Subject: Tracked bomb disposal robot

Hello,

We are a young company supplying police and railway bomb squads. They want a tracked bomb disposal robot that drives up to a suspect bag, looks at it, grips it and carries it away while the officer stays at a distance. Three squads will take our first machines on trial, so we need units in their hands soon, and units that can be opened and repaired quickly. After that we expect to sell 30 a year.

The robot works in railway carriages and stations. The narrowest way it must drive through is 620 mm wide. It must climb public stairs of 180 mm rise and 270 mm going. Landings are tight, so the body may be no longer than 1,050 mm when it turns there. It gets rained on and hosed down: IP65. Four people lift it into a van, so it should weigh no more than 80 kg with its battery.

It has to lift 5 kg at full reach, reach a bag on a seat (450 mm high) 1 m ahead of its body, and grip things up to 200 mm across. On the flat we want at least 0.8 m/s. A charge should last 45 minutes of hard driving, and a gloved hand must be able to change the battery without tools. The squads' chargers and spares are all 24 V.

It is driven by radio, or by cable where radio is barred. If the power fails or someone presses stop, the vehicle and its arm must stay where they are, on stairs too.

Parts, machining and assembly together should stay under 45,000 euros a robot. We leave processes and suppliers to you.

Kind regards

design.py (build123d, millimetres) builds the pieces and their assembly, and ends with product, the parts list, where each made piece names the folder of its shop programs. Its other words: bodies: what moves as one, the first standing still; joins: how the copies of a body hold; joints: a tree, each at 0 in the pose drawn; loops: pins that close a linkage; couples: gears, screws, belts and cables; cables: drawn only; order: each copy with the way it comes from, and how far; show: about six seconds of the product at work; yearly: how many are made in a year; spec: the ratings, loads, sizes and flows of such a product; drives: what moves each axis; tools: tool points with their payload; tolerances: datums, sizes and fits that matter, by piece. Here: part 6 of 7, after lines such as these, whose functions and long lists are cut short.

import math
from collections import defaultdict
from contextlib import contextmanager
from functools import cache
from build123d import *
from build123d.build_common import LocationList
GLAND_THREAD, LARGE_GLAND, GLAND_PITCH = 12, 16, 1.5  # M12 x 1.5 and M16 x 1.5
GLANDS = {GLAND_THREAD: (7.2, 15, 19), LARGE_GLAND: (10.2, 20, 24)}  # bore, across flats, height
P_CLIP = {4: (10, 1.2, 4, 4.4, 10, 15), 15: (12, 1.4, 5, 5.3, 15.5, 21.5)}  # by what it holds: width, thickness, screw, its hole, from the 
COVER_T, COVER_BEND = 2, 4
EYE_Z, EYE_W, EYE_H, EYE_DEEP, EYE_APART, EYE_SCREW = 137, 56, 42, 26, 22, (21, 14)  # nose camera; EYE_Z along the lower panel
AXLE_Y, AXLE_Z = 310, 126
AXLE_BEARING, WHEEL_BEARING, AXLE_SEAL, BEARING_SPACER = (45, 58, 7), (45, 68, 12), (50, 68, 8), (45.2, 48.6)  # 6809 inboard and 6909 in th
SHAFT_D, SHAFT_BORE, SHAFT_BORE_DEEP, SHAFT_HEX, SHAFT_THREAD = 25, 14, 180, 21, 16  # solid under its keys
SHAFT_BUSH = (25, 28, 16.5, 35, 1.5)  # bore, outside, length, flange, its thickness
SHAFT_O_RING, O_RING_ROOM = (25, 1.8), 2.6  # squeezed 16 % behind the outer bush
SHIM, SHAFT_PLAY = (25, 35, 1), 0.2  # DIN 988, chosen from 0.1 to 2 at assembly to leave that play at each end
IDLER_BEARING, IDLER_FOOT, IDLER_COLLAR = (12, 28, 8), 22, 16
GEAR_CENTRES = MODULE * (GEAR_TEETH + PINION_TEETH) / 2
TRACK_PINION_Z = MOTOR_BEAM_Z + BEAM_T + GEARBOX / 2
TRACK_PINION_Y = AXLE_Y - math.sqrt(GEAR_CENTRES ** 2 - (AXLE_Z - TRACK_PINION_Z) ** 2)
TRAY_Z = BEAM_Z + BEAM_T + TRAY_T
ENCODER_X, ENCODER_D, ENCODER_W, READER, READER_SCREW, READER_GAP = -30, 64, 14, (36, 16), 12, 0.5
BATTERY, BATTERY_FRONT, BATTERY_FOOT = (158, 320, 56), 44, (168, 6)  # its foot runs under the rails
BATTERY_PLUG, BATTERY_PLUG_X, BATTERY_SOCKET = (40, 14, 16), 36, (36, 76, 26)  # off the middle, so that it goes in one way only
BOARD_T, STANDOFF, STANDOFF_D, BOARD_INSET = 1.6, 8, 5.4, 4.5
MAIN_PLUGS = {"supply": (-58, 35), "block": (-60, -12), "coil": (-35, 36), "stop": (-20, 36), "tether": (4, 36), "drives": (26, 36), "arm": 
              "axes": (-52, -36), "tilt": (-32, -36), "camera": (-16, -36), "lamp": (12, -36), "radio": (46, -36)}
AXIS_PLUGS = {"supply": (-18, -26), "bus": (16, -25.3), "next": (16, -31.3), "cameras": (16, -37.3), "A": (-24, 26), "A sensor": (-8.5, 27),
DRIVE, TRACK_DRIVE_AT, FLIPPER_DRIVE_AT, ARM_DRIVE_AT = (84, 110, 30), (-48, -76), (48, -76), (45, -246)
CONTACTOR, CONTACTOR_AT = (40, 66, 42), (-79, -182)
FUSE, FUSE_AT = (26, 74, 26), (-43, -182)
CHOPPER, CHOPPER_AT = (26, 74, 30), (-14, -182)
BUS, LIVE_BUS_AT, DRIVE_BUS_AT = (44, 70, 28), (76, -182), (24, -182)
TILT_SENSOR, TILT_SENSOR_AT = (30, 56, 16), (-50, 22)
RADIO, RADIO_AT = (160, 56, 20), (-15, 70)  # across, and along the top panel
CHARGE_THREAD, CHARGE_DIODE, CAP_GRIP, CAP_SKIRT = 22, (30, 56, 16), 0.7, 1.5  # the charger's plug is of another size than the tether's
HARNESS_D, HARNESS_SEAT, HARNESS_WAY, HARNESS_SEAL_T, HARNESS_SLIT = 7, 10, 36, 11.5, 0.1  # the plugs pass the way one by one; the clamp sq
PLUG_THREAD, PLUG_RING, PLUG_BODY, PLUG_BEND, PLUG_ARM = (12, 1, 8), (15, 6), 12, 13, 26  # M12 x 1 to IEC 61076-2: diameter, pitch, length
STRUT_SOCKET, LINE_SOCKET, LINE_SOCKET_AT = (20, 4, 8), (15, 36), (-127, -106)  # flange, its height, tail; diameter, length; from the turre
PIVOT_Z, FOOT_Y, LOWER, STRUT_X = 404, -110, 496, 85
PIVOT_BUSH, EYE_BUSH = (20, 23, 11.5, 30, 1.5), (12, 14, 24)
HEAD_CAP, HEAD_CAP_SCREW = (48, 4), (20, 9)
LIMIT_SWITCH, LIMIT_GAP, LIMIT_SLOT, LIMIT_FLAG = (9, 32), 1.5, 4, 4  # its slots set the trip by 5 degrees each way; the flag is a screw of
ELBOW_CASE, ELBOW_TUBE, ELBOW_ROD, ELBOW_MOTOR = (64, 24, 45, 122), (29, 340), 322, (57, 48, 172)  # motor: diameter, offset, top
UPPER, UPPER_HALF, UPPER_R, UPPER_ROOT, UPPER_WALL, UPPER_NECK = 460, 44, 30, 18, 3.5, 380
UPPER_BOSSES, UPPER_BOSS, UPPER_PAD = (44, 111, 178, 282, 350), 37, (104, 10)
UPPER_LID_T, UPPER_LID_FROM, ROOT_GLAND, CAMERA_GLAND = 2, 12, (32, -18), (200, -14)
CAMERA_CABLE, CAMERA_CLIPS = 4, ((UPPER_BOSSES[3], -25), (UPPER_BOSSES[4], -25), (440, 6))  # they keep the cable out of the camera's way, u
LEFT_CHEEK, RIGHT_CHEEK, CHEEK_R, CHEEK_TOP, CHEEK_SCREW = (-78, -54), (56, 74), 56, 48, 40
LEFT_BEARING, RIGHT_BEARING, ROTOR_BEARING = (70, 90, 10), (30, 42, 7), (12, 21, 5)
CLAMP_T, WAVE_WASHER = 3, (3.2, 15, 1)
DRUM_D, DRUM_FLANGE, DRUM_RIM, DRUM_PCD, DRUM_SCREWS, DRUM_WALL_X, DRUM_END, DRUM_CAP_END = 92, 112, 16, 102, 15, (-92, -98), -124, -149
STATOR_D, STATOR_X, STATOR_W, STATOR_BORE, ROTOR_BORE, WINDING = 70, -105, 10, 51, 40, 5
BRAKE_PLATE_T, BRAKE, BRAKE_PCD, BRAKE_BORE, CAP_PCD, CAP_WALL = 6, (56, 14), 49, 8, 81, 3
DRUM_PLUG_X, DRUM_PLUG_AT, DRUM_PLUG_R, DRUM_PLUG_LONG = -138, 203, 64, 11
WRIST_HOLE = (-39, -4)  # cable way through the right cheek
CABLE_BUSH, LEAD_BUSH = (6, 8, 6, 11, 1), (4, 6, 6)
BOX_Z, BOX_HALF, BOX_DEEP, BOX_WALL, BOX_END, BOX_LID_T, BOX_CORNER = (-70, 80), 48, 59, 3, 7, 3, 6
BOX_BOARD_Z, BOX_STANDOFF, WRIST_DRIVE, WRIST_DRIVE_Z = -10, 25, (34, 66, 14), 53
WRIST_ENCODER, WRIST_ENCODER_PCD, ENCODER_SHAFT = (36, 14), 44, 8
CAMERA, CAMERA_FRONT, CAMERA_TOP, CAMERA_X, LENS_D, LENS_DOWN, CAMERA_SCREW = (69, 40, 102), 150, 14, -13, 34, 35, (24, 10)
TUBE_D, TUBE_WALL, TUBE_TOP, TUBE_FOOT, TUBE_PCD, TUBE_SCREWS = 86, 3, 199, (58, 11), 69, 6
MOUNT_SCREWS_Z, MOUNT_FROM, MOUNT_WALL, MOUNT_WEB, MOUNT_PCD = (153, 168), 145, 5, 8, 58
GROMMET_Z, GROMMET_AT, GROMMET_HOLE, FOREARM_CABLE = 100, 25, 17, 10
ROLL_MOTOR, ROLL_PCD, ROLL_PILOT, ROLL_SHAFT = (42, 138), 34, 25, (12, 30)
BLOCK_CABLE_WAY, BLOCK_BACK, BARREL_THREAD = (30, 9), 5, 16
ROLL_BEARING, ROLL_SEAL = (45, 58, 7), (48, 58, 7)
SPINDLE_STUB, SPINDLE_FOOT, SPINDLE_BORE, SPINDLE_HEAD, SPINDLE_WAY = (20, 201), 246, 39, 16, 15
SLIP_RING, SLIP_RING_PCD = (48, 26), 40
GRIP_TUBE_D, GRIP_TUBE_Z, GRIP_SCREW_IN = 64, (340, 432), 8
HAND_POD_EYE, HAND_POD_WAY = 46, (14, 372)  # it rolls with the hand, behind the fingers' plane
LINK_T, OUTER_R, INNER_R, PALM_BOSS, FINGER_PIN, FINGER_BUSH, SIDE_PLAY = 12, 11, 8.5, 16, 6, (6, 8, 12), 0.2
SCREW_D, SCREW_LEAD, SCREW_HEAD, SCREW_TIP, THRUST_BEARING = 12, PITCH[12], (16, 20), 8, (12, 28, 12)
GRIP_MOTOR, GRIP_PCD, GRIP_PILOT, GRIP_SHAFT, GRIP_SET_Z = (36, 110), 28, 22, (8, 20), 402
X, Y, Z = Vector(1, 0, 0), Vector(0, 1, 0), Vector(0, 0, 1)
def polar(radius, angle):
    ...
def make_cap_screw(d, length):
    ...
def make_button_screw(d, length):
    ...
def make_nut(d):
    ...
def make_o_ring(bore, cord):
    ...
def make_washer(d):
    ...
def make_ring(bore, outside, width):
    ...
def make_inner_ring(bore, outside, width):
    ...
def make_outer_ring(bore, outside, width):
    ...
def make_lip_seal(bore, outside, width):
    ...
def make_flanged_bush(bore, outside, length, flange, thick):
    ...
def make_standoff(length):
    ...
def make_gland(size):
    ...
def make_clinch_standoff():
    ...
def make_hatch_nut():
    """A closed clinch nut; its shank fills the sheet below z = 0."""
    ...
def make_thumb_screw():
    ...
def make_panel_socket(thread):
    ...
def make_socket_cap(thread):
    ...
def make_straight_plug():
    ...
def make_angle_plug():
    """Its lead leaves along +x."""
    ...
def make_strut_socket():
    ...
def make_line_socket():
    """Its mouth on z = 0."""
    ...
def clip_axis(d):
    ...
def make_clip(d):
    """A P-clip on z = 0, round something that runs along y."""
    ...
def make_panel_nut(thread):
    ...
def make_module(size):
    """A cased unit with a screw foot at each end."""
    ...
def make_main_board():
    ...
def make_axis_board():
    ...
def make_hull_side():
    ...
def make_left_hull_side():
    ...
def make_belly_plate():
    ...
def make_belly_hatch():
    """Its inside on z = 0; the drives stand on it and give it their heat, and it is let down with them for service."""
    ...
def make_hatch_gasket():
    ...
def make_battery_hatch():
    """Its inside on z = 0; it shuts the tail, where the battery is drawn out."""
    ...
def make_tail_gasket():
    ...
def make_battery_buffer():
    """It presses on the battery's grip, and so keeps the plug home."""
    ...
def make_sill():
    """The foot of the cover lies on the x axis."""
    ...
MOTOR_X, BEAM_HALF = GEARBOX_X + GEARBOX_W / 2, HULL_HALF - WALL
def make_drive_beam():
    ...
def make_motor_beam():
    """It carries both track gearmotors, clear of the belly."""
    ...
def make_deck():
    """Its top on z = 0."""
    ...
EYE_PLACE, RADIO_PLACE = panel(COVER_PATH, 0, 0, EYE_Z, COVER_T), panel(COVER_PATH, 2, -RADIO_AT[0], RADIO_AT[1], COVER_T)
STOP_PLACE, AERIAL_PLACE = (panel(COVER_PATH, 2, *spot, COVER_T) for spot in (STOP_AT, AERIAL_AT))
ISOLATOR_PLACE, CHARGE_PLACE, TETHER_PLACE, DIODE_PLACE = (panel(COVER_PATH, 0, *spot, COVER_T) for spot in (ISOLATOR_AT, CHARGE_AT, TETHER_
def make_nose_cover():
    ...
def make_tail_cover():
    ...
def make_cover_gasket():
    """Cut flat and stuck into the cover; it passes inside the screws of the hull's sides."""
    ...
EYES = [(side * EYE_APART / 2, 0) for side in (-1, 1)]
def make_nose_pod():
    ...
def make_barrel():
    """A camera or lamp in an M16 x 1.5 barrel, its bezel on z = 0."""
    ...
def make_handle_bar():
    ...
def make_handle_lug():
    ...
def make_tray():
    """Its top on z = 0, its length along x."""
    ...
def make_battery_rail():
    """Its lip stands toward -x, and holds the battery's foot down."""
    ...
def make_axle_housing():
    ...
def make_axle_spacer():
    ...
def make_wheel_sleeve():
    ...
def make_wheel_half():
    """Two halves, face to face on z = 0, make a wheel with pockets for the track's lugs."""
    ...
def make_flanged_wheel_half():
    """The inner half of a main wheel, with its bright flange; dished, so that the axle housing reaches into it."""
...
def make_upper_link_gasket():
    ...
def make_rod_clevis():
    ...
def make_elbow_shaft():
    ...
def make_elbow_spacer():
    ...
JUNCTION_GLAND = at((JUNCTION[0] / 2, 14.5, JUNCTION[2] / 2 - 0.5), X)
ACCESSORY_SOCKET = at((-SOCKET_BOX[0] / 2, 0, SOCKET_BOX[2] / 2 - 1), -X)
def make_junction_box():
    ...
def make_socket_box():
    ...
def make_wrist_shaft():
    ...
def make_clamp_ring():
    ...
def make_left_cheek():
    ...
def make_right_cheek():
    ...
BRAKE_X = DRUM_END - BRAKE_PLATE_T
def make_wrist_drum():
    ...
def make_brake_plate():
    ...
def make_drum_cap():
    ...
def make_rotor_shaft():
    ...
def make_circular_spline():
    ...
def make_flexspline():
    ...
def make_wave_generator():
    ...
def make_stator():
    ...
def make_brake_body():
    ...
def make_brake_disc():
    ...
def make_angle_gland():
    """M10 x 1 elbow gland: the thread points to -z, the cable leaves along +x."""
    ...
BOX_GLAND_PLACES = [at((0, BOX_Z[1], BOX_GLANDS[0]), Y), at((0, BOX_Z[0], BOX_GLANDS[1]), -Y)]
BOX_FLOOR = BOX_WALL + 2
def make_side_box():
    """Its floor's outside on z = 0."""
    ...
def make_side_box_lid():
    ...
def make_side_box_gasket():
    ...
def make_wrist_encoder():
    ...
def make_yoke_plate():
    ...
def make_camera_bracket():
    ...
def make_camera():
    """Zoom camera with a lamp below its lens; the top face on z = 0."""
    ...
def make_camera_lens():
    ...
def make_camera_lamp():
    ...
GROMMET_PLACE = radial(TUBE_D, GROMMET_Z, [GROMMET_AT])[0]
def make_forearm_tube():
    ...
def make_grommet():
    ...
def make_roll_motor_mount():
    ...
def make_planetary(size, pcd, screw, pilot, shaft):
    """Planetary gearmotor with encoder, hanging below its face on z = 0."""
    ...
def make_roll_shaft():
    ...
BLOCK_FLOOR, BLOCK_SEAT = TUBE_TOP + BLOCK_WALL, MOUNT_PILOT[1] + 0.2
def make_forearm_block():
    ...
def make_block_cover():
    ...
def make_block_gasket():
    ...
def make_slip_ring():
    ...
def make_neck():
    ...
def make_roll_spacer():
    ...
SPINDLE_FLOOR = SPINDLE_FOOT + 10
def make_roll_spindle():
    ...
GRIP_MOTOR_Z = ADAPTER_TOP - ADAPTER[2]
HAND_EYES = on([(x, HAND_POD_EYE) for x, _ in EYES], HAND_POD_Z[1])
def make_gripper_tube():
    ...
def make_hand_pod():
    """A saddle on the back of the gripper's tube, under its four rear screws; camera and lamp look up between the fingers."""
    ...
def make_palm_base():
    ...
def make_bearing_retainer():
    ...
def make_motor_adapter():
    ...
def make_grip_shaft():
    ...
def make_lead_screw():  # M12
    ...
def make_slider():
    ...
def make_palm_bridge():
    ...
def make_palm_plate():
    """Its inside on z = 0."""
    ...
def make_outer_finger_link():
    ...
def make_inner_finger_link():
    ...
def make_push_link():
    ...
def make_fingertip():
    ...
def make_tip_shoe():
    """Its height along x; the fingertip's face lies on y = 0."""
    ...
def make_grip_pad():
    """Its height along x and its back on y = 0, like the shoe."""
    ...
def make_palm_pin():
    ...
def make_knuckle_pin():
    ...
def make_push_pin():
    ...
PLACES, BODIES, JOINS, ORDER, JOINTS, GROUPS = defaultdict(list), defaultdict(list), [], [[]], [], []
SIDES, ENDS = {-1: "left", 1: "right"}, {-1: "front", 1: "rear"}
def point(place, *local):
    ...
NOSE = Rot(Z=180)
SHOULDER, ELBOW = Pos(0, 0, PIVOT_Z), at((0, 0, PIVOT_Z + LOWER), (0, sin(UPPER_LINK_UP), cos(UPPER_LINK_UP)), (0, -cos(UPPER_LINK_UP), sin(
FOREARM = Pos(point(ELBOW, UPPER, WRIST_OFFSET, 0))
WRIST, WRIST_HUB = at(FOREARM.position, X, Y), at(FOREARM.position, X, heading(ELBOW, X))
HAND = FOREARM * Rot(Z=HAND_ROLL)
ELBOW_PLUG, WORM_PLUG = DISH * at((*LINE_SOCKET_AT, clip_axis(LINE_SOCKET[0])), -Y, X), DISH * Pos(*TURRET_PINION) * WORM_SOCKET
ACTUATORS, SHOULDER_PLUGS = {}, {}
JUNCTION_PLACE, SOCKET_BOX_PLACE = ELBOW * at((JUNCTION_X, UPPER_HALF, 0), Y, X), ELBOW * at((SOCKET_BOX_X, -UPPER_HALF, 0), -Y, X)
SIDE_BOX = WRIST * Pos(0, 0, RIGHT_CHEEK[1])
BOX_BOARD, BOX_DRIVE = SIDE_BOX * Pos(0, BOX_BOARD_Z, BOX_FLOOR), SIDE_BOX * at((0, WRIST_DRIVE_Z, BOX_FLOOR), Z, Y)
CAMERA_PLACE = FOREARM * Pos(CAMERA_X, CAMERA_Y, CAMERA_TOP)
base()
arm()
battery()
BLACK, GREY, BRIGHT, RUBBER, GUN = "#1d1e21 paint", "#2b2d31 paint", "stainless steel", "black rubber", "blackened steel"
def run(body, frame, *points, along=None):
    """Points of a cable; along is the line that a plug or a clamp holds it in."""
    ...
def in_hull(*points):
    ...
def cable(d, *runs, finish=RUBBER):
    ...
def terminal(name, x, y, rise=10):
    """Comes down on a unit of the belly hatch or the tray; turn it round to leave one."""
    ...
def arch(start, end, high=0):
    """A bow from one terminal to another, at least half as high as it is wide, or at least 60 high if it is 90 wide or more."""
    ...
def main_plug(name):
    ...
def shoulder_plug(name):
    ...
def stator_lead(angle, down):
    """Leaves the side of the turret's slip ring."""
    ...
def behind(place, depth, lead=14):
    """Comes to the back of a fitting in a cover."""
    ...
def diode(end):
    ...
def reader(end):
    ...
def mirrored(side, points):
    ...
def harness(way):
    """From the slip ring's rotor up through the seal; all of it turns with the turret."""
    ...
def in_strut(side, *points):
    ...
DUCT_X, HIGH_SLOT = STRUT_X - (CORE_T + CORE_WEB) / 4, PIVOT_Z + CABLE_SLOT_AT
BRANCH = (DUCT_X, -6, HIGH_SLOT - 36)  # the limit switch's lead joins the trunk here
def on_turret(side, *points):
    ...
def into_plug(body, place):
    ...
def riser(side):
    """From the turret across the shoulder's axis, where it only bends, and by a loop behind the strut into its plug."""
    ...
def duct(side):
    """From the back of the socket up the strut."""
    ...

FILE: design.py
def trunk(side):
    """On by a hanging loop into the upper link."""
    return (in_strut(side, BRANCH, (71.5, -4, HIGH_SLOT - 2), (56, 2, HIGH_SLOT + 4), (48, 16, HIGH_SLOT - 22), (40, 36, HIGH_SLOT - 42))
            + run("upper link", Pos(), *mirrored(side, [(33, 52, HIGH_SLOT - 12), (32, 36, HIGH_SLOT + 34)]))
            + run("upper link", ELBOW, *[(x, side * y, z) for x, y, z in ((-UPPER_ROOT - 19, *ROOT_GLAND), (0, *ROOT_GLAND), (24, *ROOT_GLAND), (56, 20, -13), (140, 20, -6))]))


def through_gland(wall):
    high = GLANDS[LARGE_GLAND][2]
    return [(0, 0, z) for z in (-wall, 0, high - 4, high)]


def in_box(*points):
    return run("forearm", SIDE_BOX, *points)


def box_plug(name, rise=12):
    return run("forearm", BOX_BOARD, *[(*AXIS_PLUGS[name], BOX_STANDOFF + BOARD_T + up) for up in (0, rise)])


def at_winding(*points):
    return run("forearm", WRIST, *[(*polar(r, DRUM_PLUG_AT), z) for r, z in points])


RED, PALE = "red plastic", "grey plastic"
TRACK_MOTOR_END, FLIPPER_MOTOR_END, FLIPPER_MOTOR_Z = TRACK_PINION_Y - GEARMOTOR_LONG, AXLE_Y - GEARMOTOR_LONG, AXLE_Z + GEAR_CENTRES
RADIO_LEAD = point(NOSE * RADIO_PLACE, 0, 0, -COVER_T - RADIO[2] / 2) + Y * RADIO[1] / 2
POLE_Y, POLE_Z = BATTERY_FRONT - BATTERY_SOCKET[0], TRAY_Z + BATTERY_SOCKET[2] / 2
SPLICE, JUNCTION_SPLICE, TOOL_SPLICE, BOX_SPLICE, BOX_FORK = (28, 13, 106), (250, 56, -10), (SOCKET_BOX_X - 6, -52, 0), (0, -52, 16), (0, 60, 43)
GRIP_COIL = [(*polar(13, 180 + 90 * k), SPINDLE_FLOOR + 4 + 1.25 * k) for k in range(1, 12)]  # long enough to be plugged in above the tube
RIBBON_R, RIBBON_WAY = (SPINDLE_BORE + GRIP_MOTOR[0]) / 4, ((175, 272), (148, 294), (120, 316), (96, 338), (90, 358))  # two flat cables run up beside the grip motor
POD_SPLICE = (0, GRIP_TUBE_D / 2 + 4, HAND_POD_WAY[1] + 2)

# Supply rails
#   battery   25.2 V 40 Ah, 100 A, 200 A for 10 s: by its socket and the isolator to the live block (Bus bar-1), 16 mm2;
#             the charge socket feeds that block through the ideal diode and a 15 A fuse, so that its contacts are dead
#   logic     24 V, 4 A: from the live block by a 7.5 A fuse of its own to the main board, which makes 12 V 3 A (radio; by a resettable fuse each, the nose's camera and lamp, and the tilt sensor) and 3.3 V 0.5 A
#   arm       12 V 3 A, from a second converter of the main board, with its own fuse, which the controller switches: one resettable fuse for the arm's cameras and lamps, and one, switched, for the tool socket
#   drives    24 V, 76 A rated, 148 A if all peak at once: from the live block through the 100 A fuse and the contactor to the drive block (Bus bar-2), 16 mm2,
#             and by its branch fuses to the three motor drives, the shoulder's board and the wrist; only the minus poles of the two blocks are linked
# Loads (rated, peak), their drivers and cables
#   track motors, 2 x 18 A, 45 A; brakes, encoders            track drive: 60 A fuse, 10 mm2 a pole; a hybrid cable of 4 mm2 to each motor
#   flipper motors, 2 x 6 A, 9.5 A; brakes, encoders          flipper drive: 25 A fuse, 4 mm2 a pole; a hybrid cable each; ring encoders on its SSI ports
#   elbow actuator 8 A, 10.5 A; brake, potentiometer          arm drive: 20 A fuse, 2.5 mm2; through the slip ring, 1.5 mm2, and the line socket
#   turret motor 3 A, 6 A; encoder                            arm drive, through the slip ring, whose absolute encoder is on the drive's SSI port
#   elbow limit switches                                      by the trunks to the limit ports of the arm drive and the shoulder's board, as both move the elbow
#   shoulder actuators, 2 x 3 A, 4 A; brakes, potentiometers  axis board 1: 10 A fuse; through the slip ring; it keeps both in step
#   wrist motor 5 A, 11 A; Hall sensors, brake, encoder       servo drive in the side box: 15 A fuse, 1.5 mm2 by the right trunk; CAN and enable from axis board 2
#   roll motor 1.5 A, 2.2 A; brake, absolute encoder          axis board 2, by the forearm cable
#   grip motor 1 A, 1.3 A; encoder                            axis board 2, by the forearm cable and the hand's slip ring
#   zoom camera, hand camera and lamps 0.8 A; tool socket 1.3 A   arm rail: with CAN, enable and two video lines by the left trunk; the hand's through axis board 2, the hand's slip ring and two flat cables
#   nose camera and lamp, radio, tether socket                plugs of the main board; suppressor diodes guard the tether's lines
#   tilt sensor                                               12 V and CAN from its own plug of the main board, which limits the reach to the side by it and the turret's angle
#   contactor                                                 main board: it charges the drive block through 15.5 ohm, closes when that is up, and refuses to start if the block is live beforehand (a welded contact)
#   brake chopper 30 A                                        across the drive block, 4 mm2: it holds that under 31 V when the motors feed back
#   stop button                                               one contact feeds the contactor's coil and the pre-charge, in series with the controller's and the watchdog's switches; the other feeds the enable line
#                                                             of every drive and axis board, in their CAN cables: either alone stops the motors and closes the spring brakes; video stays on
CABLES = [
    # battery, isolator and the two blocks; what ends on the belly hatch hangs in a bow, so that the hatch can be let down
    cable(9, in_hull((48, POLE_Y, POLE_Z), (48, 0, POLE_Z), (48, -24, 262), (46, -30, 232), (28, -10, 202), (-14, 50, 200), (-36, 200, 220)), behind(ISOLATOR_PLACE * Pos(5, 0), 42, 30), finish=RED),
    cable(9, behind(ISOLATOR_PLACE * Pos(-5, 0), 42, 30)[::-1], in_hull((-54, 200, 215), (-50, 40, 185), (10, -30, 178), (70, -90, 196), (90, -150, 160)), terminal("live bus", 12, 16, 30), finish=RED),
    cable(9, in_hull((26, POLE_Y, POLE_Z), (26, 0, POLE_Z), (30, -24, 262), (44, -46, 230), (60, -90, 214), (66, -146, 170)), terminal("live bus", -12, 16, 30)),
    cable(9, arch(terminal("live bus", 12, -16), terminal("fuse", 0, -18)), finish=RED),
    cable(9, arch(terminal("fuse", 0, 18), terminal("contactor", -8, -14), 40), finish=RED),
    cable(9, arch(terminal("contactor", -8, 14), terminal("drive bus", 12, 0), 70), finish=RED),
    cable(9, arch(terminal("live bus", -12, 2), terminal("drive bus", -12, -10))),
    cable(5, run("hull", CHARGE_PLACE, (0, 0, -16), along=Z), in_hull((-90, 372, 222), (-74, 360, 204), (-61, 366, 186)), diode(-1)),
    cable(5, diode(1), in_hull((-60, 360, 166), (-72, 340, 200), (-98, 300, 226), (-98, 60, 200), (-40, -40, 166), (50, -120, 176), (78, -170, 130)), terminal("live bus", 4, 6, 20)),
    cable(4, terminal("live bus", 12, -4, 20)[::-1], in_hull((92, -170, 150), (70, -130, 230), (10, -150, 272), (-8, -200, 306), (-30, -280, 306)), main_plug("supply")),
    # drives
    *[cable(5, arch(terminal("drive bus", pole, -24), terminal("chopper", 0, -pole)), finish=RED if pole > 0 else RUBBER) for pole in (-12, 12)],
    *[cable(d, arch(terminal("drive bus", pole, y), terminal(name, x + pole, 10)), finish=RED if pole > 0 else RUBBER) for name, d, x, y in (("track drive", 7, 0, 19), ("flipper drive", 5, 0, 10)) for pole in (-12, 12)],
    cable(8, terminal("drive bus", 12, -18, 30)[::-1], in_hull((40, -176, 160), (50, -130, 220), (64, -136, 280), (72, -176, 314), (74, -212, 316)), terminal("arm drive", 30, 10, 8)),
    cable(6, terminal("drive bus", 4, -8, 30)[::-1], in_hull((20, -168, 170), (4, -128, 230), (-50, -130, 272), (-102, -190, 298), (-100, -250, 306)), shoulder_plug("supply")),
    *[cable(11, in_hull((side * MOTOR_X, TRACK_MOTOR_END, TRACK_PINION_Z), (side * MOTOR_X, -4, TRACK_PINION_Z + 1), ((3 * side * MOTOR_X + x) / 4, -42, 126), ((side * MOTOR_X + 3 * x) / 4, -84, 146)), terminal("track drive", x - TRACK_DRIVE_AT[0], -38, 34))
      for side, x in ((-1, -76), (1, -24))],
    cable(8, in_hull((-MOTOR_X, -FLIPPER_MOTOR_END, FLIPPER_MOTOR_Z), (-MOTOR_X, 14 - FLIPPER_MOTOR_END, FLIPPER_MOTOR_Z), (-26, -44, 200), (10, -38, 156)), terminal("flipper drive", -26, 34, 30)),
    cable(8, in_hull((MOTOR_X, FLIPPER_MOTOR_END, FLIPPER_MOTOR_Z), (MOTOR_X, FLIPPER_MOTOR_END - 24, FLIPPER_MOTOR_Z), (66, 0, 196), (76, -36, 150)), terminal("flipper drive", 26, 34, 30)),
    cable(3, reader(-1), in_hull((54, -302, 86), (66, -270, 90), (104, -200, 130), (100, -130, 140)), terminal("flipper drive", 34, -34, 16)),
    cable(3, reader(1), in_hull((-51, 300, 90), (-48, 276, 111), (-30, 240, 156), (0, 100, 156), (40, -10, 140)), terminal("flipper drive", 0, 38, 16)),
    # signals
    cable(3, terminal("contactor", 12, 0, 16)[::-1], in_hull((-84, -150, 150), (-88, -120, 230), (-70, -150, 280), (-42, -200, 312), (-34, -284, 308)), main_plug("coil")),
    cable(4, behind(STOP_PLACE, 47, 6)[::-1], in_hull((-98, 322, 279), (-100, 280, 290), (-100, 60, 300), (-96, -150, 314), (-40, -250, 318), (-20, -286, 306)), main_plug("stop")),
    cable(5, behind(TETHER_PLACE, 16)[::-1], in_hull((98, 300, 226), (98, 40, 226), (84, -60, 250), (86, -130, 296), (100, -220, 316), (60, -280, 310), (16, -296, 304)), main_plug("tether")),
    cable(3, main_plug("drives")[::-1], in_hull((26, -296, 304)), terminal("arm drive", -22, -32, 6)),
    cable(3, terminal("arm drive", 36, -30, 6)[::-1], in_hull((92, -256, 306), (94, -200, 300), (84, -150, 262), (96, -100, 170)), terminal("flipper drive", 34, -20, 16)),
    cable(3, arch(terminal("flipper drive", -34, -10), terminal("track drive", 34, -10))),
    cable(3, main_plug("tilt")[::-1], in_hull((-30, -366, 304), (-14, -290, 312), (-12, -200, 300), (-44, -110, 290), (-50, 6, 298)), terminal("tilt sensor", 0, 0, 8)),
    cable(3, terminal("drive bus", 4, 24, 16)[::-1], in_hull((10, -140, 180), (-20, -126, 250), (-24, -170, 296), (-46, -284, 314), (-58, -340, 304)), main_plug("block")),
    cable(3, main_plug("axes")[::-1], in_hull((-50, -366, 300), (-46, -294, 300)), shoulder_plug("bus")),
    *[cable(3, behind(NOSE * EYE_PLACE * Pos(*eye, EYE_DEEP), 24, 10)[::-1], in_hull((-1.2 * eye[0], -386, 208), (-1.2 * eye[0], -401, 256), (MAIN_PLUGS[name][0], -399, 288), (MAIN_PLUGS[name][0], -390, 296)), main_plug(name)) for name, eye in zip(("camera", "lamp"), EYES)],
    cable(5, in_hull(RADIO_LEAD + X * 60, RADIO_LEAD + Vector(62, 10, -2), (78, -284, 308), (70, -320, 302), (50, -366, 302)), main_plug("radio")),
    cable(3, in_hull(RADIO_LEAD + X * 72, RADIO_LEAD + Vector(74, 16, 0), (104, -220, 322), (100, 230, 318), (98, 340, 306)), behind(AERIAL_PLACE, 14, 8)),
    # the slip ring's leads run forward under the deck, and are plugged in at the nose
    *[cable(HARNESS_D, stator_lead(angle, down), in_hull((x, -160, 312), (x, -196, 316)), terminal("arm drive", x - ARM_DRIVE_AT[0], 24, 8)) for angle, down, x in ((-80, 14, 22), (-62, 14, 44))],
    cable(3, stator_lead(-70, 60), in_hull((46, -160, 296), (58, -200, 310)), terminal("arm drive", 14, 30, 6)),
    *[cable(HARNESS_D, stator_lead(angle, 24), in_hull((x, -160, 306), (x, -200, 306)), shoulder_plug(name)) for angle, x, name in ((-130, -80, "A"), (-108, -36, "B"))],
    cable(HARNESS_D, stator_lead(-92, 30), in_hull((0, -180, 312), (8, -250, 314), (34, -284, 308)), main_plug("arm")),
    cable(HARNESS_D, stator_lead(-50, 66), in_hull((40, -120, 240), (34, -160, 170)), terminal("drive bus", -2, 4, 30)),
    # turret and arm
    cable(HARNESS_D, harness(5), on_turret(1, (12, -84, 388), (28, -94, 397), (43, -114, 395)), run("turret", WORM_PLUG, (0, 0, PLUG_ARM), along=Z)),
    cable(HARNESS_D, harness(4), on_turret(-1, (13, -84, 389), (30, -94, 397), (45, -112, 391), (52, -150, 378), (70, -180, 375)), into_plug("turret", ELBOW_PLUG)),
    cable(HARNESS_D, run("turret", ELBOW_PLUG, (0, 0, -LINE_SOCKET[1]), along=Z), on_turret(-1, (127, -122, 382), (128, -114, 401), (128, -118, 432)),
          run("left shoulder actuator", ACTUATORS["left shoulder"], (-43, -6, 70), (-38, -14, 104), (-8, -28, 132)),
          run("elbow actuator", ACTUATORS["elbow"], *[(-ELBOW_MOTOR[0] / 2 - out, -ELBOW_MOTOR[1], ELBOW_MOTOR[2] - 8 - out / 5) for out in (18, 0)])),
    *[cable(HARNESS_D, harness(way), on_turret(side, (13, -66, 390), (15, -50, 412), (11, -36, 438), (13, -35, 464), (27, -45, 481), (46, -55, 478)),
            into_plug(f"{SIDES[side]} shoulder actuator", SHOULDER_PLUGS[side])) for side, way in ((-1, 3), (1, 0))],
    *[cable(HARNESS_D, harness(way), riser(side)) for side, way in ((-1, 2), (1, 1))],
    *[cable(HARNESS_D, duct(side)) for side in SIDES],
    cable(HARNESS_D, trunk(-1), run("upper link", ELBOW, (280, -12, 0), (SOCKET_BOX_X - 4, -30, 0), TOOL_SPLICE)),
    cable(HARNESS_D, trunk(1), run("upper link", ELBOW, (200, 24, -2), (JUNCTION_X, UPPER_HALF, -2), JUNCTION_SPLICE)),
    *[cable(3, in_strut(side, (58, LIMIT_SWITCH[1] / 2, PIVOT_Z + LOWER + HEAD_CAP_SCREW[0]), (58, 26, 913), (59, 29, 890), (62, 14, 846), (66, 0, 824), (72, -4, HIGH_SLOT + 10), (DUCT_X + 2, -5, HIGH_SLOT - 10), BRANCH)) for side in SIDES],
    cable(4, run("upper link", ELBOW, TOOL_SPLICE), run("upper link", SOCKET_BOX_PLACE * ACCESSORY_SOCKET, (0, 0, -16))),
    cable(4, run("upper link", ELBOW, TOOL_SPLICE, (SOCKET_BOX_X - 8, -24, 8), (270, 10, 8), (JUNCTION_X + 6, 30, 5), (JUNCTION_X + 4, UPPER_HALF + 2, 3), JUNCTION_SPLICE)),
    # the zoom camera's cable is clipped along the link to the wrist's axis, and hangs from there in a loop
    cable(CAMERA_CABLE, run("upper link", ELBOW, TOOL_SPLICE, (SOCKET_BOX_X - 10, -30, -6), (260, -16, -2), (214, -14, -2)), run("upper link", ELBOW * CAMERA_GLAND_PLACE, (0, 0, -UPPER_PAD[1]), (0, 0, GLANDS[GLAND_THREAD][2]), along=Z),
          run("upper link", ELBOW, (207, -16, -63), (222, -20, -64), (247, -23, -44)), *[run("upper link", ELBOW * place, *[(0, end * P_CLIP[CAMERA_CABLE][0] / 2, clip_axis(CAMERA_CABLE)) for end in (1, -1)], along=Y) for place in CAMERA_CLIP_PLACES],
          run("upper link", FOREARM, (-24, -30, -24)), run("forearm", FOREARM, (-28, -48, -33), (-27, -55, -67), (-30, -82, -71), (-31, -93, -38)), run("forearm", CAMERA_PLACE, (-17, CAMERA[1] / 2, -44), along=Y), finish=PALE),
    # one hybrid cable carries the wrist's supply, CAN and video, and hangs in a loop under the side box
    cable(FOREARM_CABLE, run("upper link", ELBOW, JUNCTION_SPLICE), run("upper link", JUNCTION_PLACE * JUNCTION_GLAND, *through_gland(14)), run("upper link", Pos(), (66, -256, 1152), (92, -268, 1160), (106, -262, 1124)),
          run("forearm", Pos(), (108, -268, 1088), (113, -297, 1068), (119, -323, 1094)), run("forearm", SIDE_BOX * BOX_GLAND_PLACES[1], *through_gland(BOX_END)[::-1]), in_box(BOX_SPLICE)),
    *[cable(4, in_box(BOX_SPLICE, (x / 3, -57, 24), (x / 2, -57, 42), (x, -46, 51)), box_plug(name)[::-1]) for x, name in ((-17, "supply"), (15, "bus"))],
    cable(5, in_box(BOX_SPLICE, (16, -38, 18), (28, 0, 22), (22, 30, 24), (18, 46, 28), (18, WRIST_DRIVE_Z, BOX_FLOOR + WRIST_DRIVE[2]))),
    cable(3, box_plug("next"), in_box((26, -30, 52), (34, 26, 48), (10, 44, 34), (6, WRIST_DRIVE_Z, BOX_FLOOR + WRIST_DRIVE[2]))),
    cable(3, in_box((8, 36, 12), (10, 28, 12), (10, 15, 12))),
    cable(5, in_box((-18, 36, 13), (-24, 20, 22), (-35, 4, 20), (*WRIST_HOLE, 10), (*WRIST_HOLE, 2)), run("forearm", WRIST, (*WRIST_HOLE, RIGHT_CHEEK[0]), (*WRIST_HOLE, RIGHT_CHEEK[0] - 19), (-46, 2, 18), (-54, 2, -10), (-61, -10, -40)),
          at_winding((DRUM_PLUG_R, -66), (DRUM_PLUG_R, DRUM_PLUG_X + 40), (DRUM_PLUG_R, DRUM_PLUG_X + 2))),
    cable(2, at_winding((DRUM_PLUG_R, DRUM_PLUG_X), (38, DRUM_PLUG_X), (31, BRAKE_X - 4), (30.2, BRAKE_X), (30.2, DRUM_END), (30.2, STATOR_X - STATOR_W - WINDING))),
    cable(2, at_winding((DRUM_PLUG_R, DRUM_PLUG_X - 1), (38, DRUM_PLUG_X - 1), (BRAKE[0] / 2, DRUM_PLUG_X - 1))),
    *[cable(3, box_plug(name, 10), in_box((AXIS_PLUGS[name][0] * 0.8, BOX_BOARD_Z + AXIS_PLUGS[name][1] + 12, 50), BOX_FORK)) for name in ("A", "A sensor", "A brake", "B", "B sensor", "cameras")],
    cable(FOREARM_CABLE, in_box(BOX_FORK), run("forearm", SIDE_BOX * BOX_GLAND_PLACES[0], *through_gland(BOX_END)), run("forearm", FOREARM, (110, 6, 124), (88, 22, 128), (68, 28, 110)),
          run("forearm", FOREARM * GROMMET_PLACE, (0, 0, 10), (0, 0, -5), (0, 0, -11))),
    cable(3, run("forearm", FOREARM, SPLICE, (31, 2, 92), (27, 0, 72), (24, 0, 64), (ROLL_MOTOR[0] / 2 - 3, 0, 62))),
    cable(3, run("forearm", FOREARM, SPLICE, (29, 4, 140), (BLOCK_CABLE_WAY[0] - 2, 0, TUBE_TOP - MOUNT_WEB), (BLOCK_CABLE_WAY[0] - 2, 0, BLOCK_FLOOR), (28, 0, 218), (SLIP_RING[0] / 2, 0, 222))),
    *[cable(1, run("hand", HAND, (-13, 3 * side, BLOCK_FLOOR + SLIP_RING[1]), *[(-SPINDLE_WAY, 2.7 * side, z) for z in (SPINDLE_FOOT, SPINDLE_FLOOR)],
                   *[(*polar(RIBBON_R, angle - 8 * side), z) for angle, z in RIBBON_WAY], (2 * side, 24, 368), POD_SPLICE)) for side in SIDES],
    *[cable(3, run("hand", HAND, POD_SPLICE), run("hand", HAND * eye, (0, 0, -38), (0, 0, -24))) for eye in HAND_EYES],
    cable(4, run("hand", HAND, (-14, 0, BLOCK_FLOOR + SLIP_RING[1]), (-SPINDLE_WAY, 0, SPINDLE_FOOT), (-SPINDLE_WAY, 0, SPINDLE_FLOOR), *GRIP_COIL, (-8, 6, GRIP_MOTOR_Z - GRIP_MOTOR[1])))]

if __name__ == "__main__":
    assembly = Compound(children=[
        PLACES["Belly plate"][0] * make_belly_plate(),  # Belly plate-1
        PLACES["Left hull side"][0] * make_left_hull_side(),  # Left hull side-1
        *[place * make_jack_block() for place in PLACES["Jack block"]],  # Jack block
        *[place * make_axle_housing() for place in PLACES["Axle housing"]],  # Axle housing
        *[place * make_outer_ring(*AXLE_BEARING) for place in PLACES["Axle bearing outer ring"]],  # Axle bearing outer ring
        *[place * make_inner_ring(*AXLE_BEARING) for place in PLACES["Axle bearing inner ring"]],  # Axle bearing inner ring
        *[place * make_outer_ring(*WHEEL_BEARING) for place in PLACES["Wheel bearing outer ring"]],  # Wheel bearing outer ring
        *[place * make_inner_ring(*WHEEL_BEARING) for place in PLACES["Wheel bearing inner ring"]],  # Wheel bearing inner ring
        *[place * make_axle_spacer() for place in PLACES["Axle spacer"]],  # Axle spacer
        *[place * make_lip_seal(*AXLE_SEAL) for place in PLACES["Axle seal"]],  # Axle seal
        *[place * make_wheel_sleeve() for place in PLACES["Wheel sleeve"]],  # Wheel sleeve

        *[place * make_o_ring(*SHAFT_O_RING) for place in PLACES["Shaft O-ring"]],  # Shaft O-ring
        *[place * make_flanged_bush(*SHAFT_BUSH) for place in PLACES["Sleeve bush"]],  # Sleeve bush
        *[place * make_track_gear() for place in PLACES["Track gear"]],  # Track gear
        *[place * make_road_axle() for place in PLACES["Road axle"]],  # Road axle
        *[place * make_idler() for place in PLACES["Idler"]],  # Idler
        *[place * make_outer_ring(*IDLER_BEARING) for place in PLACES["Idler bearing outer ring"]],  # Idler bearing outer ring
        *[place * make_inner_ring(*IDLER_BEARING) for place in PLACES["Idler bearing inner ring"]],  # Idler bearing inner ring
        *[place * make_axle_cap() for place in PLACES["Axle cap"]],  # Axle cap
        *[place * make_tensioner() for place in PLACES["Tensioner"]],  # Tensioner
        *[place * make_tip_axle() for place in PLACES["Tip axle"]],  # Tip axle
        *[place * make_washer(6) for place in PLACES["Washer M6"]],  # Washer M6
        *[place * make_flipper_shaft() for place in PLACES["Flipper shaft"]],  # Flipper shaft
        *[place * make_flipper_gear() for place in PLACES["Flipper gear"]],  # Flipper gear
        *[place * make_ring(SHAFT_D, ENCODER_D, ENCODER_W) for place in PLACES["Encoder ring"]],  # Encoder ring
        *[place * make_encoder_reader() for place in PLACES["Encoder reader"]],  # Encoder reader
        *[place * make_reader_carrier() for place in PLACES["Reader carrier"]],  # Reader carrier
        *[place * make_stay() for place in PLACES["Reader stay"]],  # Reader stay
        PLACES["Hull side"][0] * make_hull_side(),  # Hull side-1
        PLACES["Motor beam"][0] * make_motor_beam(),  # Motor beam-1
        *[place * make_gearmotor() for place in PLACES["Track gearmotor"]],  # Track gearmotor
        *[place * make_gearmotor_shaft() for place in PLACES["Track gearmotor shaft"]],  # Track gearmotor shaft
        *[place * make_drive_pinion() for place in PLACES["Drive pinion"]],  # Drive pinion
        *[place * make_gearmotor() for place in PLACES["Flipper gearmotor"]],  # Flipper gearmotor
        *[place * make_gearmotor_shaft() for place in PLACES["Flipper gearmotor shaft"]],  # Flipper gearmotor shaft
        *[place * make_drive_beam() for place in PLACES["Drive beam"]],  # Drive beam
        PLACES["Tray"][0] * make_tray(),  # Tray-1
        *[place * make_clinch_standoff() for place in PLACES["Short standoff"]],  # Short standoff
        *[place * make_module(DRIVE) for place in PLACES["Motor drive"]],  # Motor drive
        PLACES["Tilt sensor"][0] * make_module(TILT_SENSOR),  # Tilt sensor-1
        PLACES["Battery socket"][0] * make_battery_socket(),  # Battery socket-1
        *[place * make_battery_rail() for place in PLACES["Battery rail"]],  # Battery rail
        *[place * make_nut(4) for place in PLACES["Nut M4"]],  # Nut M4
        PLACES["Main board"][0] * make_main_board(),  # Main board-1
        *[place * make_axis_board() for place in PLACES["Axis board"]],  # Axis board
        PLACES["Belly hatch"][0] * make_belly_hatch(),  # Belly hatch-1
        PLACES["Hatch gasket"][0] * make_hatch_gasket(),  # Hatch gasket-1
        PLACES["Contactor"][0] * make_module(CONTACTOR),  # Contactor-1
        PLACES["Fuse holder"][0] * make_module(FUSE),  # Fuse holder-1
        PLACES["Brake chopper"][0] * make_module(CHOPPER),  # Brake chopper-1
        *[place * make_module(BUS) for place in PLACES["Bus bar"]],  # Bus bar
        *[place * make_sill() for place in PLACES["Sill"]],  # Sill
        PLACES["Deck"][0] * make_deck(),  # Deck-1
        PLACES["Turret slip ring"][0] * make_turret_slip_ring(),  # Turret slip ring-1
        PLACES["Turret slip ring rotor"][0] * make_turret_slip_ring_rotor(),  # Turret slip ring rotor-1
        PLACES["Nose cover"][0] * make_nose_cover(),  # Nose cover-1
        *[place * make_cover_gasket() for place in PLACES["Cover gasket"]],  # Cover gasket
        PLACES["Nose pod"][0] * make_nose_pod(),  # Nose pod-1
        *[place * make_barrel() for place in PLACES["Barrel camera"]],  # Barrel camera
        *[place * make_barrel() for place in PLACES["Barrel lamp"]],  # Barrel lamp
        PLACES["Radio"][0] * make_radio(),  # Radio-1
        PLACES["Tail cover"][0] * make_tail_cover(),  # Tail cover-1
        *[place * make_hatch_nut() for place in PLACES["Hatch nut"]],  # Hatch nut
        PLACES["Stop button"][0] * make_stop_button(),  # Stop button-1
        *[place * make_panel_nut(22) for place in PLACES["Panel nut M22"]],  # Panel nut M22
        PLACES["Isolator"][0] * make_isolator(),  # Isolator-1
        PLACES["Aerial"][0] * make_aerial(),  # Aerial-1
        PLACES["Panel nut M12"][0] * make_panel_nut(12),  # Panel nut M12-1
        *[place * make_panel_socket(BARREL_THREAD) for place in PLACES["Panel socket"]],  # Panel socket
        *[place * make_panel_nut(16) for place in PLACES["Panel nut M16"]],  # Panel nut M16
        PLACES["Charge socket"][0] * make_panel_socket(CHARGE_THREAD),  # Charge socket-1
        PLACES["Charge cap"][0] * make_socket_cap(CHARGE_THREAD),  # Charge cap-1
        PLACES["Tether cap"][0] * make_socket_cap(BARREL_THREAD),  # Tether cap-1
        PLACES["Charge diode"][0] * make_module(CHARGE_DIODE),  # Charge diode-1
        *[place * make_handle_bar() for place in PLACES["Handle bar"]],  # Handle bar
        *[place * make_handle_lug() for place in PLACES["Handle lug"]],  # Handle lug
        *[place * make_flanged_wheel_half() for place in PLACES["Flanged wheel half"]],  # Flanged wheel half
        *[place * make_wheel_half() for place in PLACES["Wheel half"]],  # Wheel half
        *[place * make_main_cord() for place in PLACES["Main cord"]],  # Main cord
        *[place * make_main_track() for place in PLACES["Main track"]],  # Main track
        *[place * make_flipper_cord() for place in PLACES["Flipper cord"]],  # Flipper cord
        *[place * make_flipper_track() for place in PLACES["Flipper track"]],  # Flipper track
        *[place * make_ring(*SHIM) for place in PLACES["Shim ring"]],  # Shim ring
        *[place * make_flipper_plate() for place in PLACES["Flipper plate"]],  # Flipper plate
        *[place * make_hub_cap() for place in PLACES["Hub cap"]],  # Hub cap
        PLACES["Slew outer ring"][0] * make_slew_outer_ring(),  # Slew outer ring-1
        PLACES["Slew inner ring"][0] * make_slew_inner_ring(),  # Slew inner ring-1
        PLACES["Ring gear"][0] * make_ring_gear(),  # Ring gear-1
        PLACES["Turret plate"][0] * make_turret_plate(),  # Turret plate-1
        PLACES["Worm gearmotor"][0] * make_worm_gearmotor(),  # Worm gearmotor-1
        PLACES["Worm gearmotor shaft"][0] * make_worm_shaft(),  # Worm gearmotor shaft-1
        PLACES["Turret pinion"][0] * make_turret_pinion(),  # Turret pinion-1
        PLACES["Gear pan"][0] * make_gear_pan(),  # Gear pan-1
        PLACES["Harness seal"][0] * make_harness_seal(),  # Harness seal-1
        *[place * make_harness_clamp() for place in PLACES["Harness clamp"]],  # Harness clamp
        PLACES["Straight plug"][0] * make_straight_plug(),  # Straight plug-1
        *[place * make_angle_plug() for place in PLACES["Angle plug"]],  # Angle plug
        *[place * make_strut_socket() for place in PLACES["Strut socket"]],  # Strut socket
        PLACES["Line socket"][0] * make_line_socket(),  # Line socket-1
        PLACES["Socket clip"][0] * make_clip(LINE_SOCKET[0]),  # Socket clip-1
        *[place * make_clip(CAMERA_CABLE) for place in PLACES["Cable clip"]],  # Cable clip
        PLACES["Foot clevis"][0] * make_foot_clevis(),  # Foot clevis-1
        PLACES["Elbow actuator"][0] * make_elbow_actuator(),  # Elbow actuator-1
        PLACES["Elbow rod"][0] * make_elbow_rod(),  # Elbow rod-1
        PLACES["Elbow motor cap"][0] * make_elbow_motor_cap(),  # Elbow motor cap-1
        *[place * make_foot_pin() for place in PLACES["Foot pin"]],  # Foot pin
        *[place * make_pedestal() for place in PLACES["Pedestal"]],  # Pedestal
        *[place * make_strut_core() for place in PLACES["Strut core"]],  # Strut core
        *[place * make_flanged_bush(*PIVOT_BUSH) for place in PLACES["Pivot bush"]],  # Pivot bush
        *[place * make_ring(*EYE_BUSH) for place in PLACES["Eye bush"]],  # Eye bush
        *[place * make_strut_head() for place in PLACES["Strut head"]],  # Strut head
        *[place * make_washer(4) for place in PLACES["Washer M4"]],  # Washer M4
        *[place * make_limit_switch() for place in PLACES["Limit switch"]],  # Limit switch
        *[place * make_inner_strut_plate() for place in PLACES["Inner strut plate"]],  # Inner strut plate
        *[place * make_cross_bar() for place in PLACES["Cross bar"]],  # Cross bar
        *[place * make_outer_strut_plate() for place in PLACES["Outer strut plate"]],  # Outer strut plate
        *[place * make_shoulder_pin() for place in PLACES["Shoulder pin"]],  # Shoulder pin
        *[place * make_shoulder_actuator() for place in PLACES["Shoulder actuator"]],  # Shoulder actuator
        *[place * make_shoulder_rod() for place in PLACES["Shoulder rod"]],  # Shoulder rod
        *[place * make_rod_fork() for place in PLACES["Rod fork"]],  # Rod fork
        *[place * make_rod_pin() for place in PLACES["Rod pin"]],  # Rod pin
        PLACES["Upper link"][0] * make_upper_link(),  # Upper link-1
        PLACES["Rod clevis"][0] * make_rod_clevis(),  # Rod clevis-1
        PLACES["Junction box"][0] * make_junction_box(),  # Junction box-1
        PLACES["Socket box"][0] * make_socket_box(),  # Socket box-1
        *[place * make_gland(GLAND_THREAD) for place in PLACES["Cable gland"]],  # Cable gland
        *[place * make_gland(LARGE_GLAND) for place in PLACES["Large gland"]],  # Large gland
        PLACES["Upper link lid"][0] * make_upper_link_lid(),  # Upper link lid-1
        PLACES["Upper link gasket"][0] * make_upper_link_gasket(),  # Upper link gasket-1
        *[place * make_elbow_spacer() for place in PLACES["Elbow spacer"]],  # Elbow spacer
        PLACES["Elbow shaft"][0] * make_elbow_shaft(),  # Elbow shaft-1
        *[place * make_head_cap() for place in PLACES["Head cap"]],  # Head cap
        PLACES["Cable guard"][0] * make_cable_guard(),  # Cable guard-1
        PLACES["Wrist shaft"][0] * make_wrist_shaft(),  # Wrist shaft-1
        PLACES["Large wrist bearing outer ring"][0] * make_outer_ring(*LEFT_BEARING),  # Large wrist bearing outer ring-1
        PLACES["Large wrist bearing inner ring"][0] * make_inner_ring(*LEFT_BEARING),  # Large wrist bearing inner ring-1
        PLACES["Left cheek"][0] * make_left_cheek(),  # Left cheek-1
        PLACES["Small wrist bearing outer ring"][0] * make_outer_ring(*RIGHT_BEARING),  # Small wrist bearing outer ring-1
        PLACES["Small wrist bearing inner ring"][0] * make_inner_ring(*RIGHT_BEARING),  # Small wrist bearing inner ring-1
        PLACES["Right cheek"][0] * make_right_cheek(),  # Right cheek-1
        PLACES["Flexspline"][0] * make_flexspline(),  # Flexspline-1
        PLACES["Clamp ring"][0] * make_clamp_ring(),  # Clamp ring-1
        PLACES["Circular spline"][0] * make_circular_spline(),  # Circular spline-1
        PLACES["Wrist drum"][0] * make_wrist_drum(),  # Wrist drum-1
        *[place * make_outer_ring(*ROTOR_BEARING) for place in PLACES["Rotor bearing outer ring"]],  # Rotor bearing outer ring
        *[place * make_inner_ring(*ROTOR_BEARING) for place in PLACES["Rotor bearing inner ring"]],  # Rotor bearing inner ring
        PLACES["Stator"][0] * make_stator(),  # Stator-1
        PLACES["Rotor shaft"][0] * make_rotor_shaft(),  # Rotor shaft-1
        PLACES["Rotor ring"][0] * make_ring(ROTOR_BORE, STATOR_BORE - 1, STATOR_W),  # Rotor ring-1
        PLACES["Brake plate"][0] * make_brake_plate(),  # Brake plate-1
        PLACES["Lead bush"][0] * make_ring(*LEAD_BUSH),  # Lead bush-1
        PLACES["Brake body"][0] * make_brake_body(),  # Brake body-1
        PLACES["Brake disc"][0] * make_brake_disc(),  # Brake disc-1
        PLACES["Drum cap"][0] * make_drum_cap(),  # Drum cap-1
        PLACES["Wave generator"][0] * make_wave_generator(),  # Wave generator-1
        PLACES["Wave washer"][0] * make_ring(*WAVE_WASHER),  # Wave washer-1
        PLACES["Angle gland"][0] * make_angle_gland(),  # Angle gland-1
        PLACES["Side box"][0] * make_side_box(),  # Side box-1
        PLACES["Cable bush"][0] * make_flanged_bush(*CABLE_BUSH),  # Cable bush-1
        *[place * make_standoff(BOX_STANDOFF) for place in PLACES["Long standoff"]],  # Long standoff
        PLACES["Wrist encoder"][0] * make_wrist_encoder(),  # Wrist encoder-1
        PLACES["Wrist encoder hub"][0] * make_ring(ENCODER_SHAFT, ENCODER_SHAFT + 6, WRIST_ENCODER[1] - 4),  # Wrist encoder hub-1
        PLACES["Servo drive"][0] * make_module(WRIST_DRIVE),  # Servo drive-1
        PLACES["Side box lid"][0] * make_side_box_lid(),  # Side box lid-1
        PLACES["Side box gasket"][0] * make_side_box_gasket(),  # Side box gasket-1
        PLACES["Camera bracket"][0] * make_camera_bracket(),  # Camera bracket-1
        PLACES["Camera"][0] * make_camera(),  # Camera-1
        PLACES["Camera lens"][0] * make_camera_lens(),  # Camera lens-1
        PLACES["Camera lamp"][0] * make_camera_lamp(),  # Camera lamp-1
        PLACES["Forearm block"][0] * make_forearm_block(),  # Forearm block-1
        PLACES["Hand pod"][0] * make_hand_pod(),  # Hand pod-1
        PLACES["Slip ring"][0] * make_slip_ring(),  # Slip ring-1
        PLACES["Slip ring rotor"][0] * make_ring(SPINDLE_STUB[0], SPINDLE_STUB[0] + 12, SLIP_RING[1]),  # Slip ring rotor-1
        PLACES["Roll motor mount"][0] * make_roll_motor_mount(),  # Roll motor mount-1
        PLACES["Roll gearmotor"][0] * make_planetary(ROLL_MOTOR, ROLL_PCD, 4, ROLL_PILOT, ROLL_SHAFT[0]),  # Roll gearmotor-1
        PLACES["Roll gearmotor shaft"][0] * make_roll_shaft(),  # Roll gearmotor shaft-1
        PLACES["Neck"][0] * make_neck(),  # Neck-1
        *[place * make_outer_ring(*ROLL_BEARING) for place in PLACES["Roll bearing outer ring"]],  # Roll bearing outer ring
        *[place * make_inner_ring(*ROLL_BEARING) for place in PLACES["Roll bearing inner ring"]],  # Roll bearing inner ring
        PLACES["Roll spacer"][0] * make_roll_spacer(),  # Roll spacer-1
        PLACES["Roll seal"][0] * make_lip_seal(*ROLL_SEAL),  # Roll seal-1
        PLACES["Roll spindle"][0] * make_roll_spindle(),  # Roll spindle-1
        PLACES["Block cover"][0] * make_block_cover(),  # Block cover-1
        PLACES["Block gasket"][0] * make_block_gasket(),  # Block gasket-1
        PLACES["Forearm tube"][0] * make_forearm_tube(),  # Forearm tube-1
        PLACES["Grommet"][0] * make_grommet(),  # Grommet-1
        PLACES["Yoke plate"][0] * make_yoke_plate(),  # Yoke plate-1
        PLACES["Gripper tube"][0] * make_gripper_tube(),  # Gripper tube-1
        PLACES["Palm base"][0] * make_palm_base(),  # Palm base-1
        PLACES["Lead screw"][0] * make_lead_screw(),  # Lead screw-1
        PLACES["Thrust bearing outer ring"][0] * make_outer_ring(*THRUST_BEARING),  # Thrust bearing outer ring-1
        PLACES["Thrust bearing inner ring"][0] * make_inner_ring(*THRUST_BEARING),  # Thrust bearing inner ring-1
        PLACES["Bearing retainer"][0] * make_bearing_retainer(),  # Bearing retainer-1
        PLACES["Motor adapter"][0] * make_motor_adapter(),  # Motor adapter-1
        PLACES["Grip gearmotor"][0] * make_planetary(GRIP_MOTOR, GRIP_PCD, 3, GRIP_PILOT, GRIP_SHAFT[0]),  # Grip gearmotor-1
        PLACES["Grip gearmotor shaft"][0] * make_grip_shaft(),  # Grip gearmotor shaft-1
        PLACES["Slider"][0] * make_slider(),  # Slider-1
        PLACES["Palm bridge"][0] * make_palm_bridge(),  # Palm bridge-1
        *[place * make_fingertip() for place in PLACES["Fingertip"]],  # Fingertip
        *[place * make_tip_shoe() for place in PLACES["Tip shoe"]],  # Tip shoe
        *[place * make_grip_pad() for place in PLACES["Grip pad"]],  # Grip pad
        *[place * make_outer_finger_link() for place in PLACES["Outer finger link"]],  # Outer finger link
        *[place * make_ring(*FINGER_BUSH) for place in PLACES["Finger bush"]],  # Finger bush
        *[place * make_inner_finger_link() for place in PLACES["Inner finger link"]],  # Inner finger link
        *[place * make_knuckle_pin() for place in PLACES["Knuckle pin"]],  # Knuckle pin
        *[place * make_push_link() for place in PLACES["Push link"]],  # Push link
        *[place * make_push_pin() for place in PLACES["Push pin"]],  # Push pin
        *[place * make_palm_plate() for place in PLACES["Palm plate"]],  # Palm plate
        *[place * make_palm_pin() for place in PLACES["Palm pin"]],  # Palm pin
        PLACES["Battery"][0] * make_battery(),  # Battery-1
        PLACES["Battery hatch"][0] * make_battery_hatch(),  # Battery hatch-1
        PLACES["Tail gasket"][0] * make_tail_gasket(),  # Tail gasket-1
        PLACES["Battery buffer"][0] * make_battery_buffer(),  # Battery buffer-1
        *[place * make_thumb_screw() for place in PLACES["Thumb screw"]],  # Thumb screw
        *[place * make_cap_screw(4, 20) for place in PLACES["Bright cap screw M4x20"]],  # Bright cap screw M4x20
        *[place * make_cap_screw(4, 25) for place in PLACES["Bright cap screw M4x25"]],  # Bright cap screw M4x25
        *[place * make_cap_screw(5, 12) for place in PLACES["Bright cap screw M5x12"]],  # Bright cap screw M5x12
        *[place * make_button_screw(3, 8) for place in PLACES["Bright screw M3x8"]],  # Bright screw M3x8
        *[place * make_button_screw(4, 10) for place in PLACES["Bright screw M4x10"]],  # Bright screw M4x10
        *[place * make_button_screw(4, 12) for place in PLACES["Bright screw M4x12"]],  # Bright screw M4x12
        *[place * make_button_screw(4, 6) for place in PLACES["Bright screw M4x6"]],  # Bright screw M4x6
        *[place * make_button_screw(4, 8) for place in PLACES["Bright screw M4x8"]],  # Bright screw M4x8
        *[place * make_button_screw(5, 14) for place in PLACES["Bright screw M5x14"]],  # Bright screw M5x14
        PLACES["Bright screw M5x8"][0] * make_button_screw(5, 8),  # Bright screw M5x8-1
        *[place * make_button_screw(6, 20) for place in PLACES["Bright screw M6x20"]],  # Bright screw M6x20
        *[place * make_button_screw(3, 20) for place in PLACES["Button screw M3x20"]],  # Button screw M3x20
        *[place * make_button_screw(3, 6) for place in PLACES["Button screw M3x6"]],  # Button screw M3x6
        *[place * make_button_screw(3, 8) for place in PLACES["Button screw M3x8"]],  # Button screw M3x8
        *[place * make_button_screw(4, 10) for place in PLACES["Button screw M4x10"]],  # Button screw M4x10
        *[place * make_button_screw(4, 12) for place in PLACES["Button screw M4x12"]],  # Button screw M4x12
        *[place * make_button_screw(4, 16) for place in PLACES["Button screw M4x16"]],  # Button screw M4x16
        *[place * make_button_screw(4, 8) for place in PLACES["Button screw M4x8"]],  # Button screw M4x8
        *[place * make_button_screw(5, 12) for place in PLACES["Button screw M5x12"]],  # Button screw M5x12
        *[place * make_button_screw(5, 16) for place in PLACES["Button screw M5x16"]],  # Button screw M5x16
        *[place * make_button_screw(5, 20) for place in PLACES["Button screw M5x20"]],  # Button screw M5x20
        *[place * make_button_screw(6, 16) for place in PLACES["Button screw M6x16"]],  # Button screw M6x16
        *[place * make_button_screw(8, 16) for place in PLACES["Button screw M8x16"]],  # Button screw M8x16
        *[place * make_cap_screw(3, 10) for place in PLACES["Cap screw M3x10"]],  # Cap screw M3x10
        *[place * make_cap_screw(3, 8) for place in PLACES["Cap screw M3x8"]],  # Cap screw M3x8
        *[place * make_cap_screw(4, 16) for place in PLACES["Cap screw M4x16"]],  # Cap screw M4x16
        *[place * make_cap_screw(4, 20) for place in PLACES["Cap screw M4x20"]],  # Cap screw M4x20
        *[place * make_cap_screw(4, 30) for place in PLACES["Cap screw M4x30"]],  # Cap screw M4x30
        *[place * make_cap_screw(4, 35) for place in PLACES["Cap screw M4x35"]],  # Cap screw M4x35
        *[place * make_cap_screw(4, 8) for place in PLACES["Cap screw M4x8"]],  # Cap screw M4x8
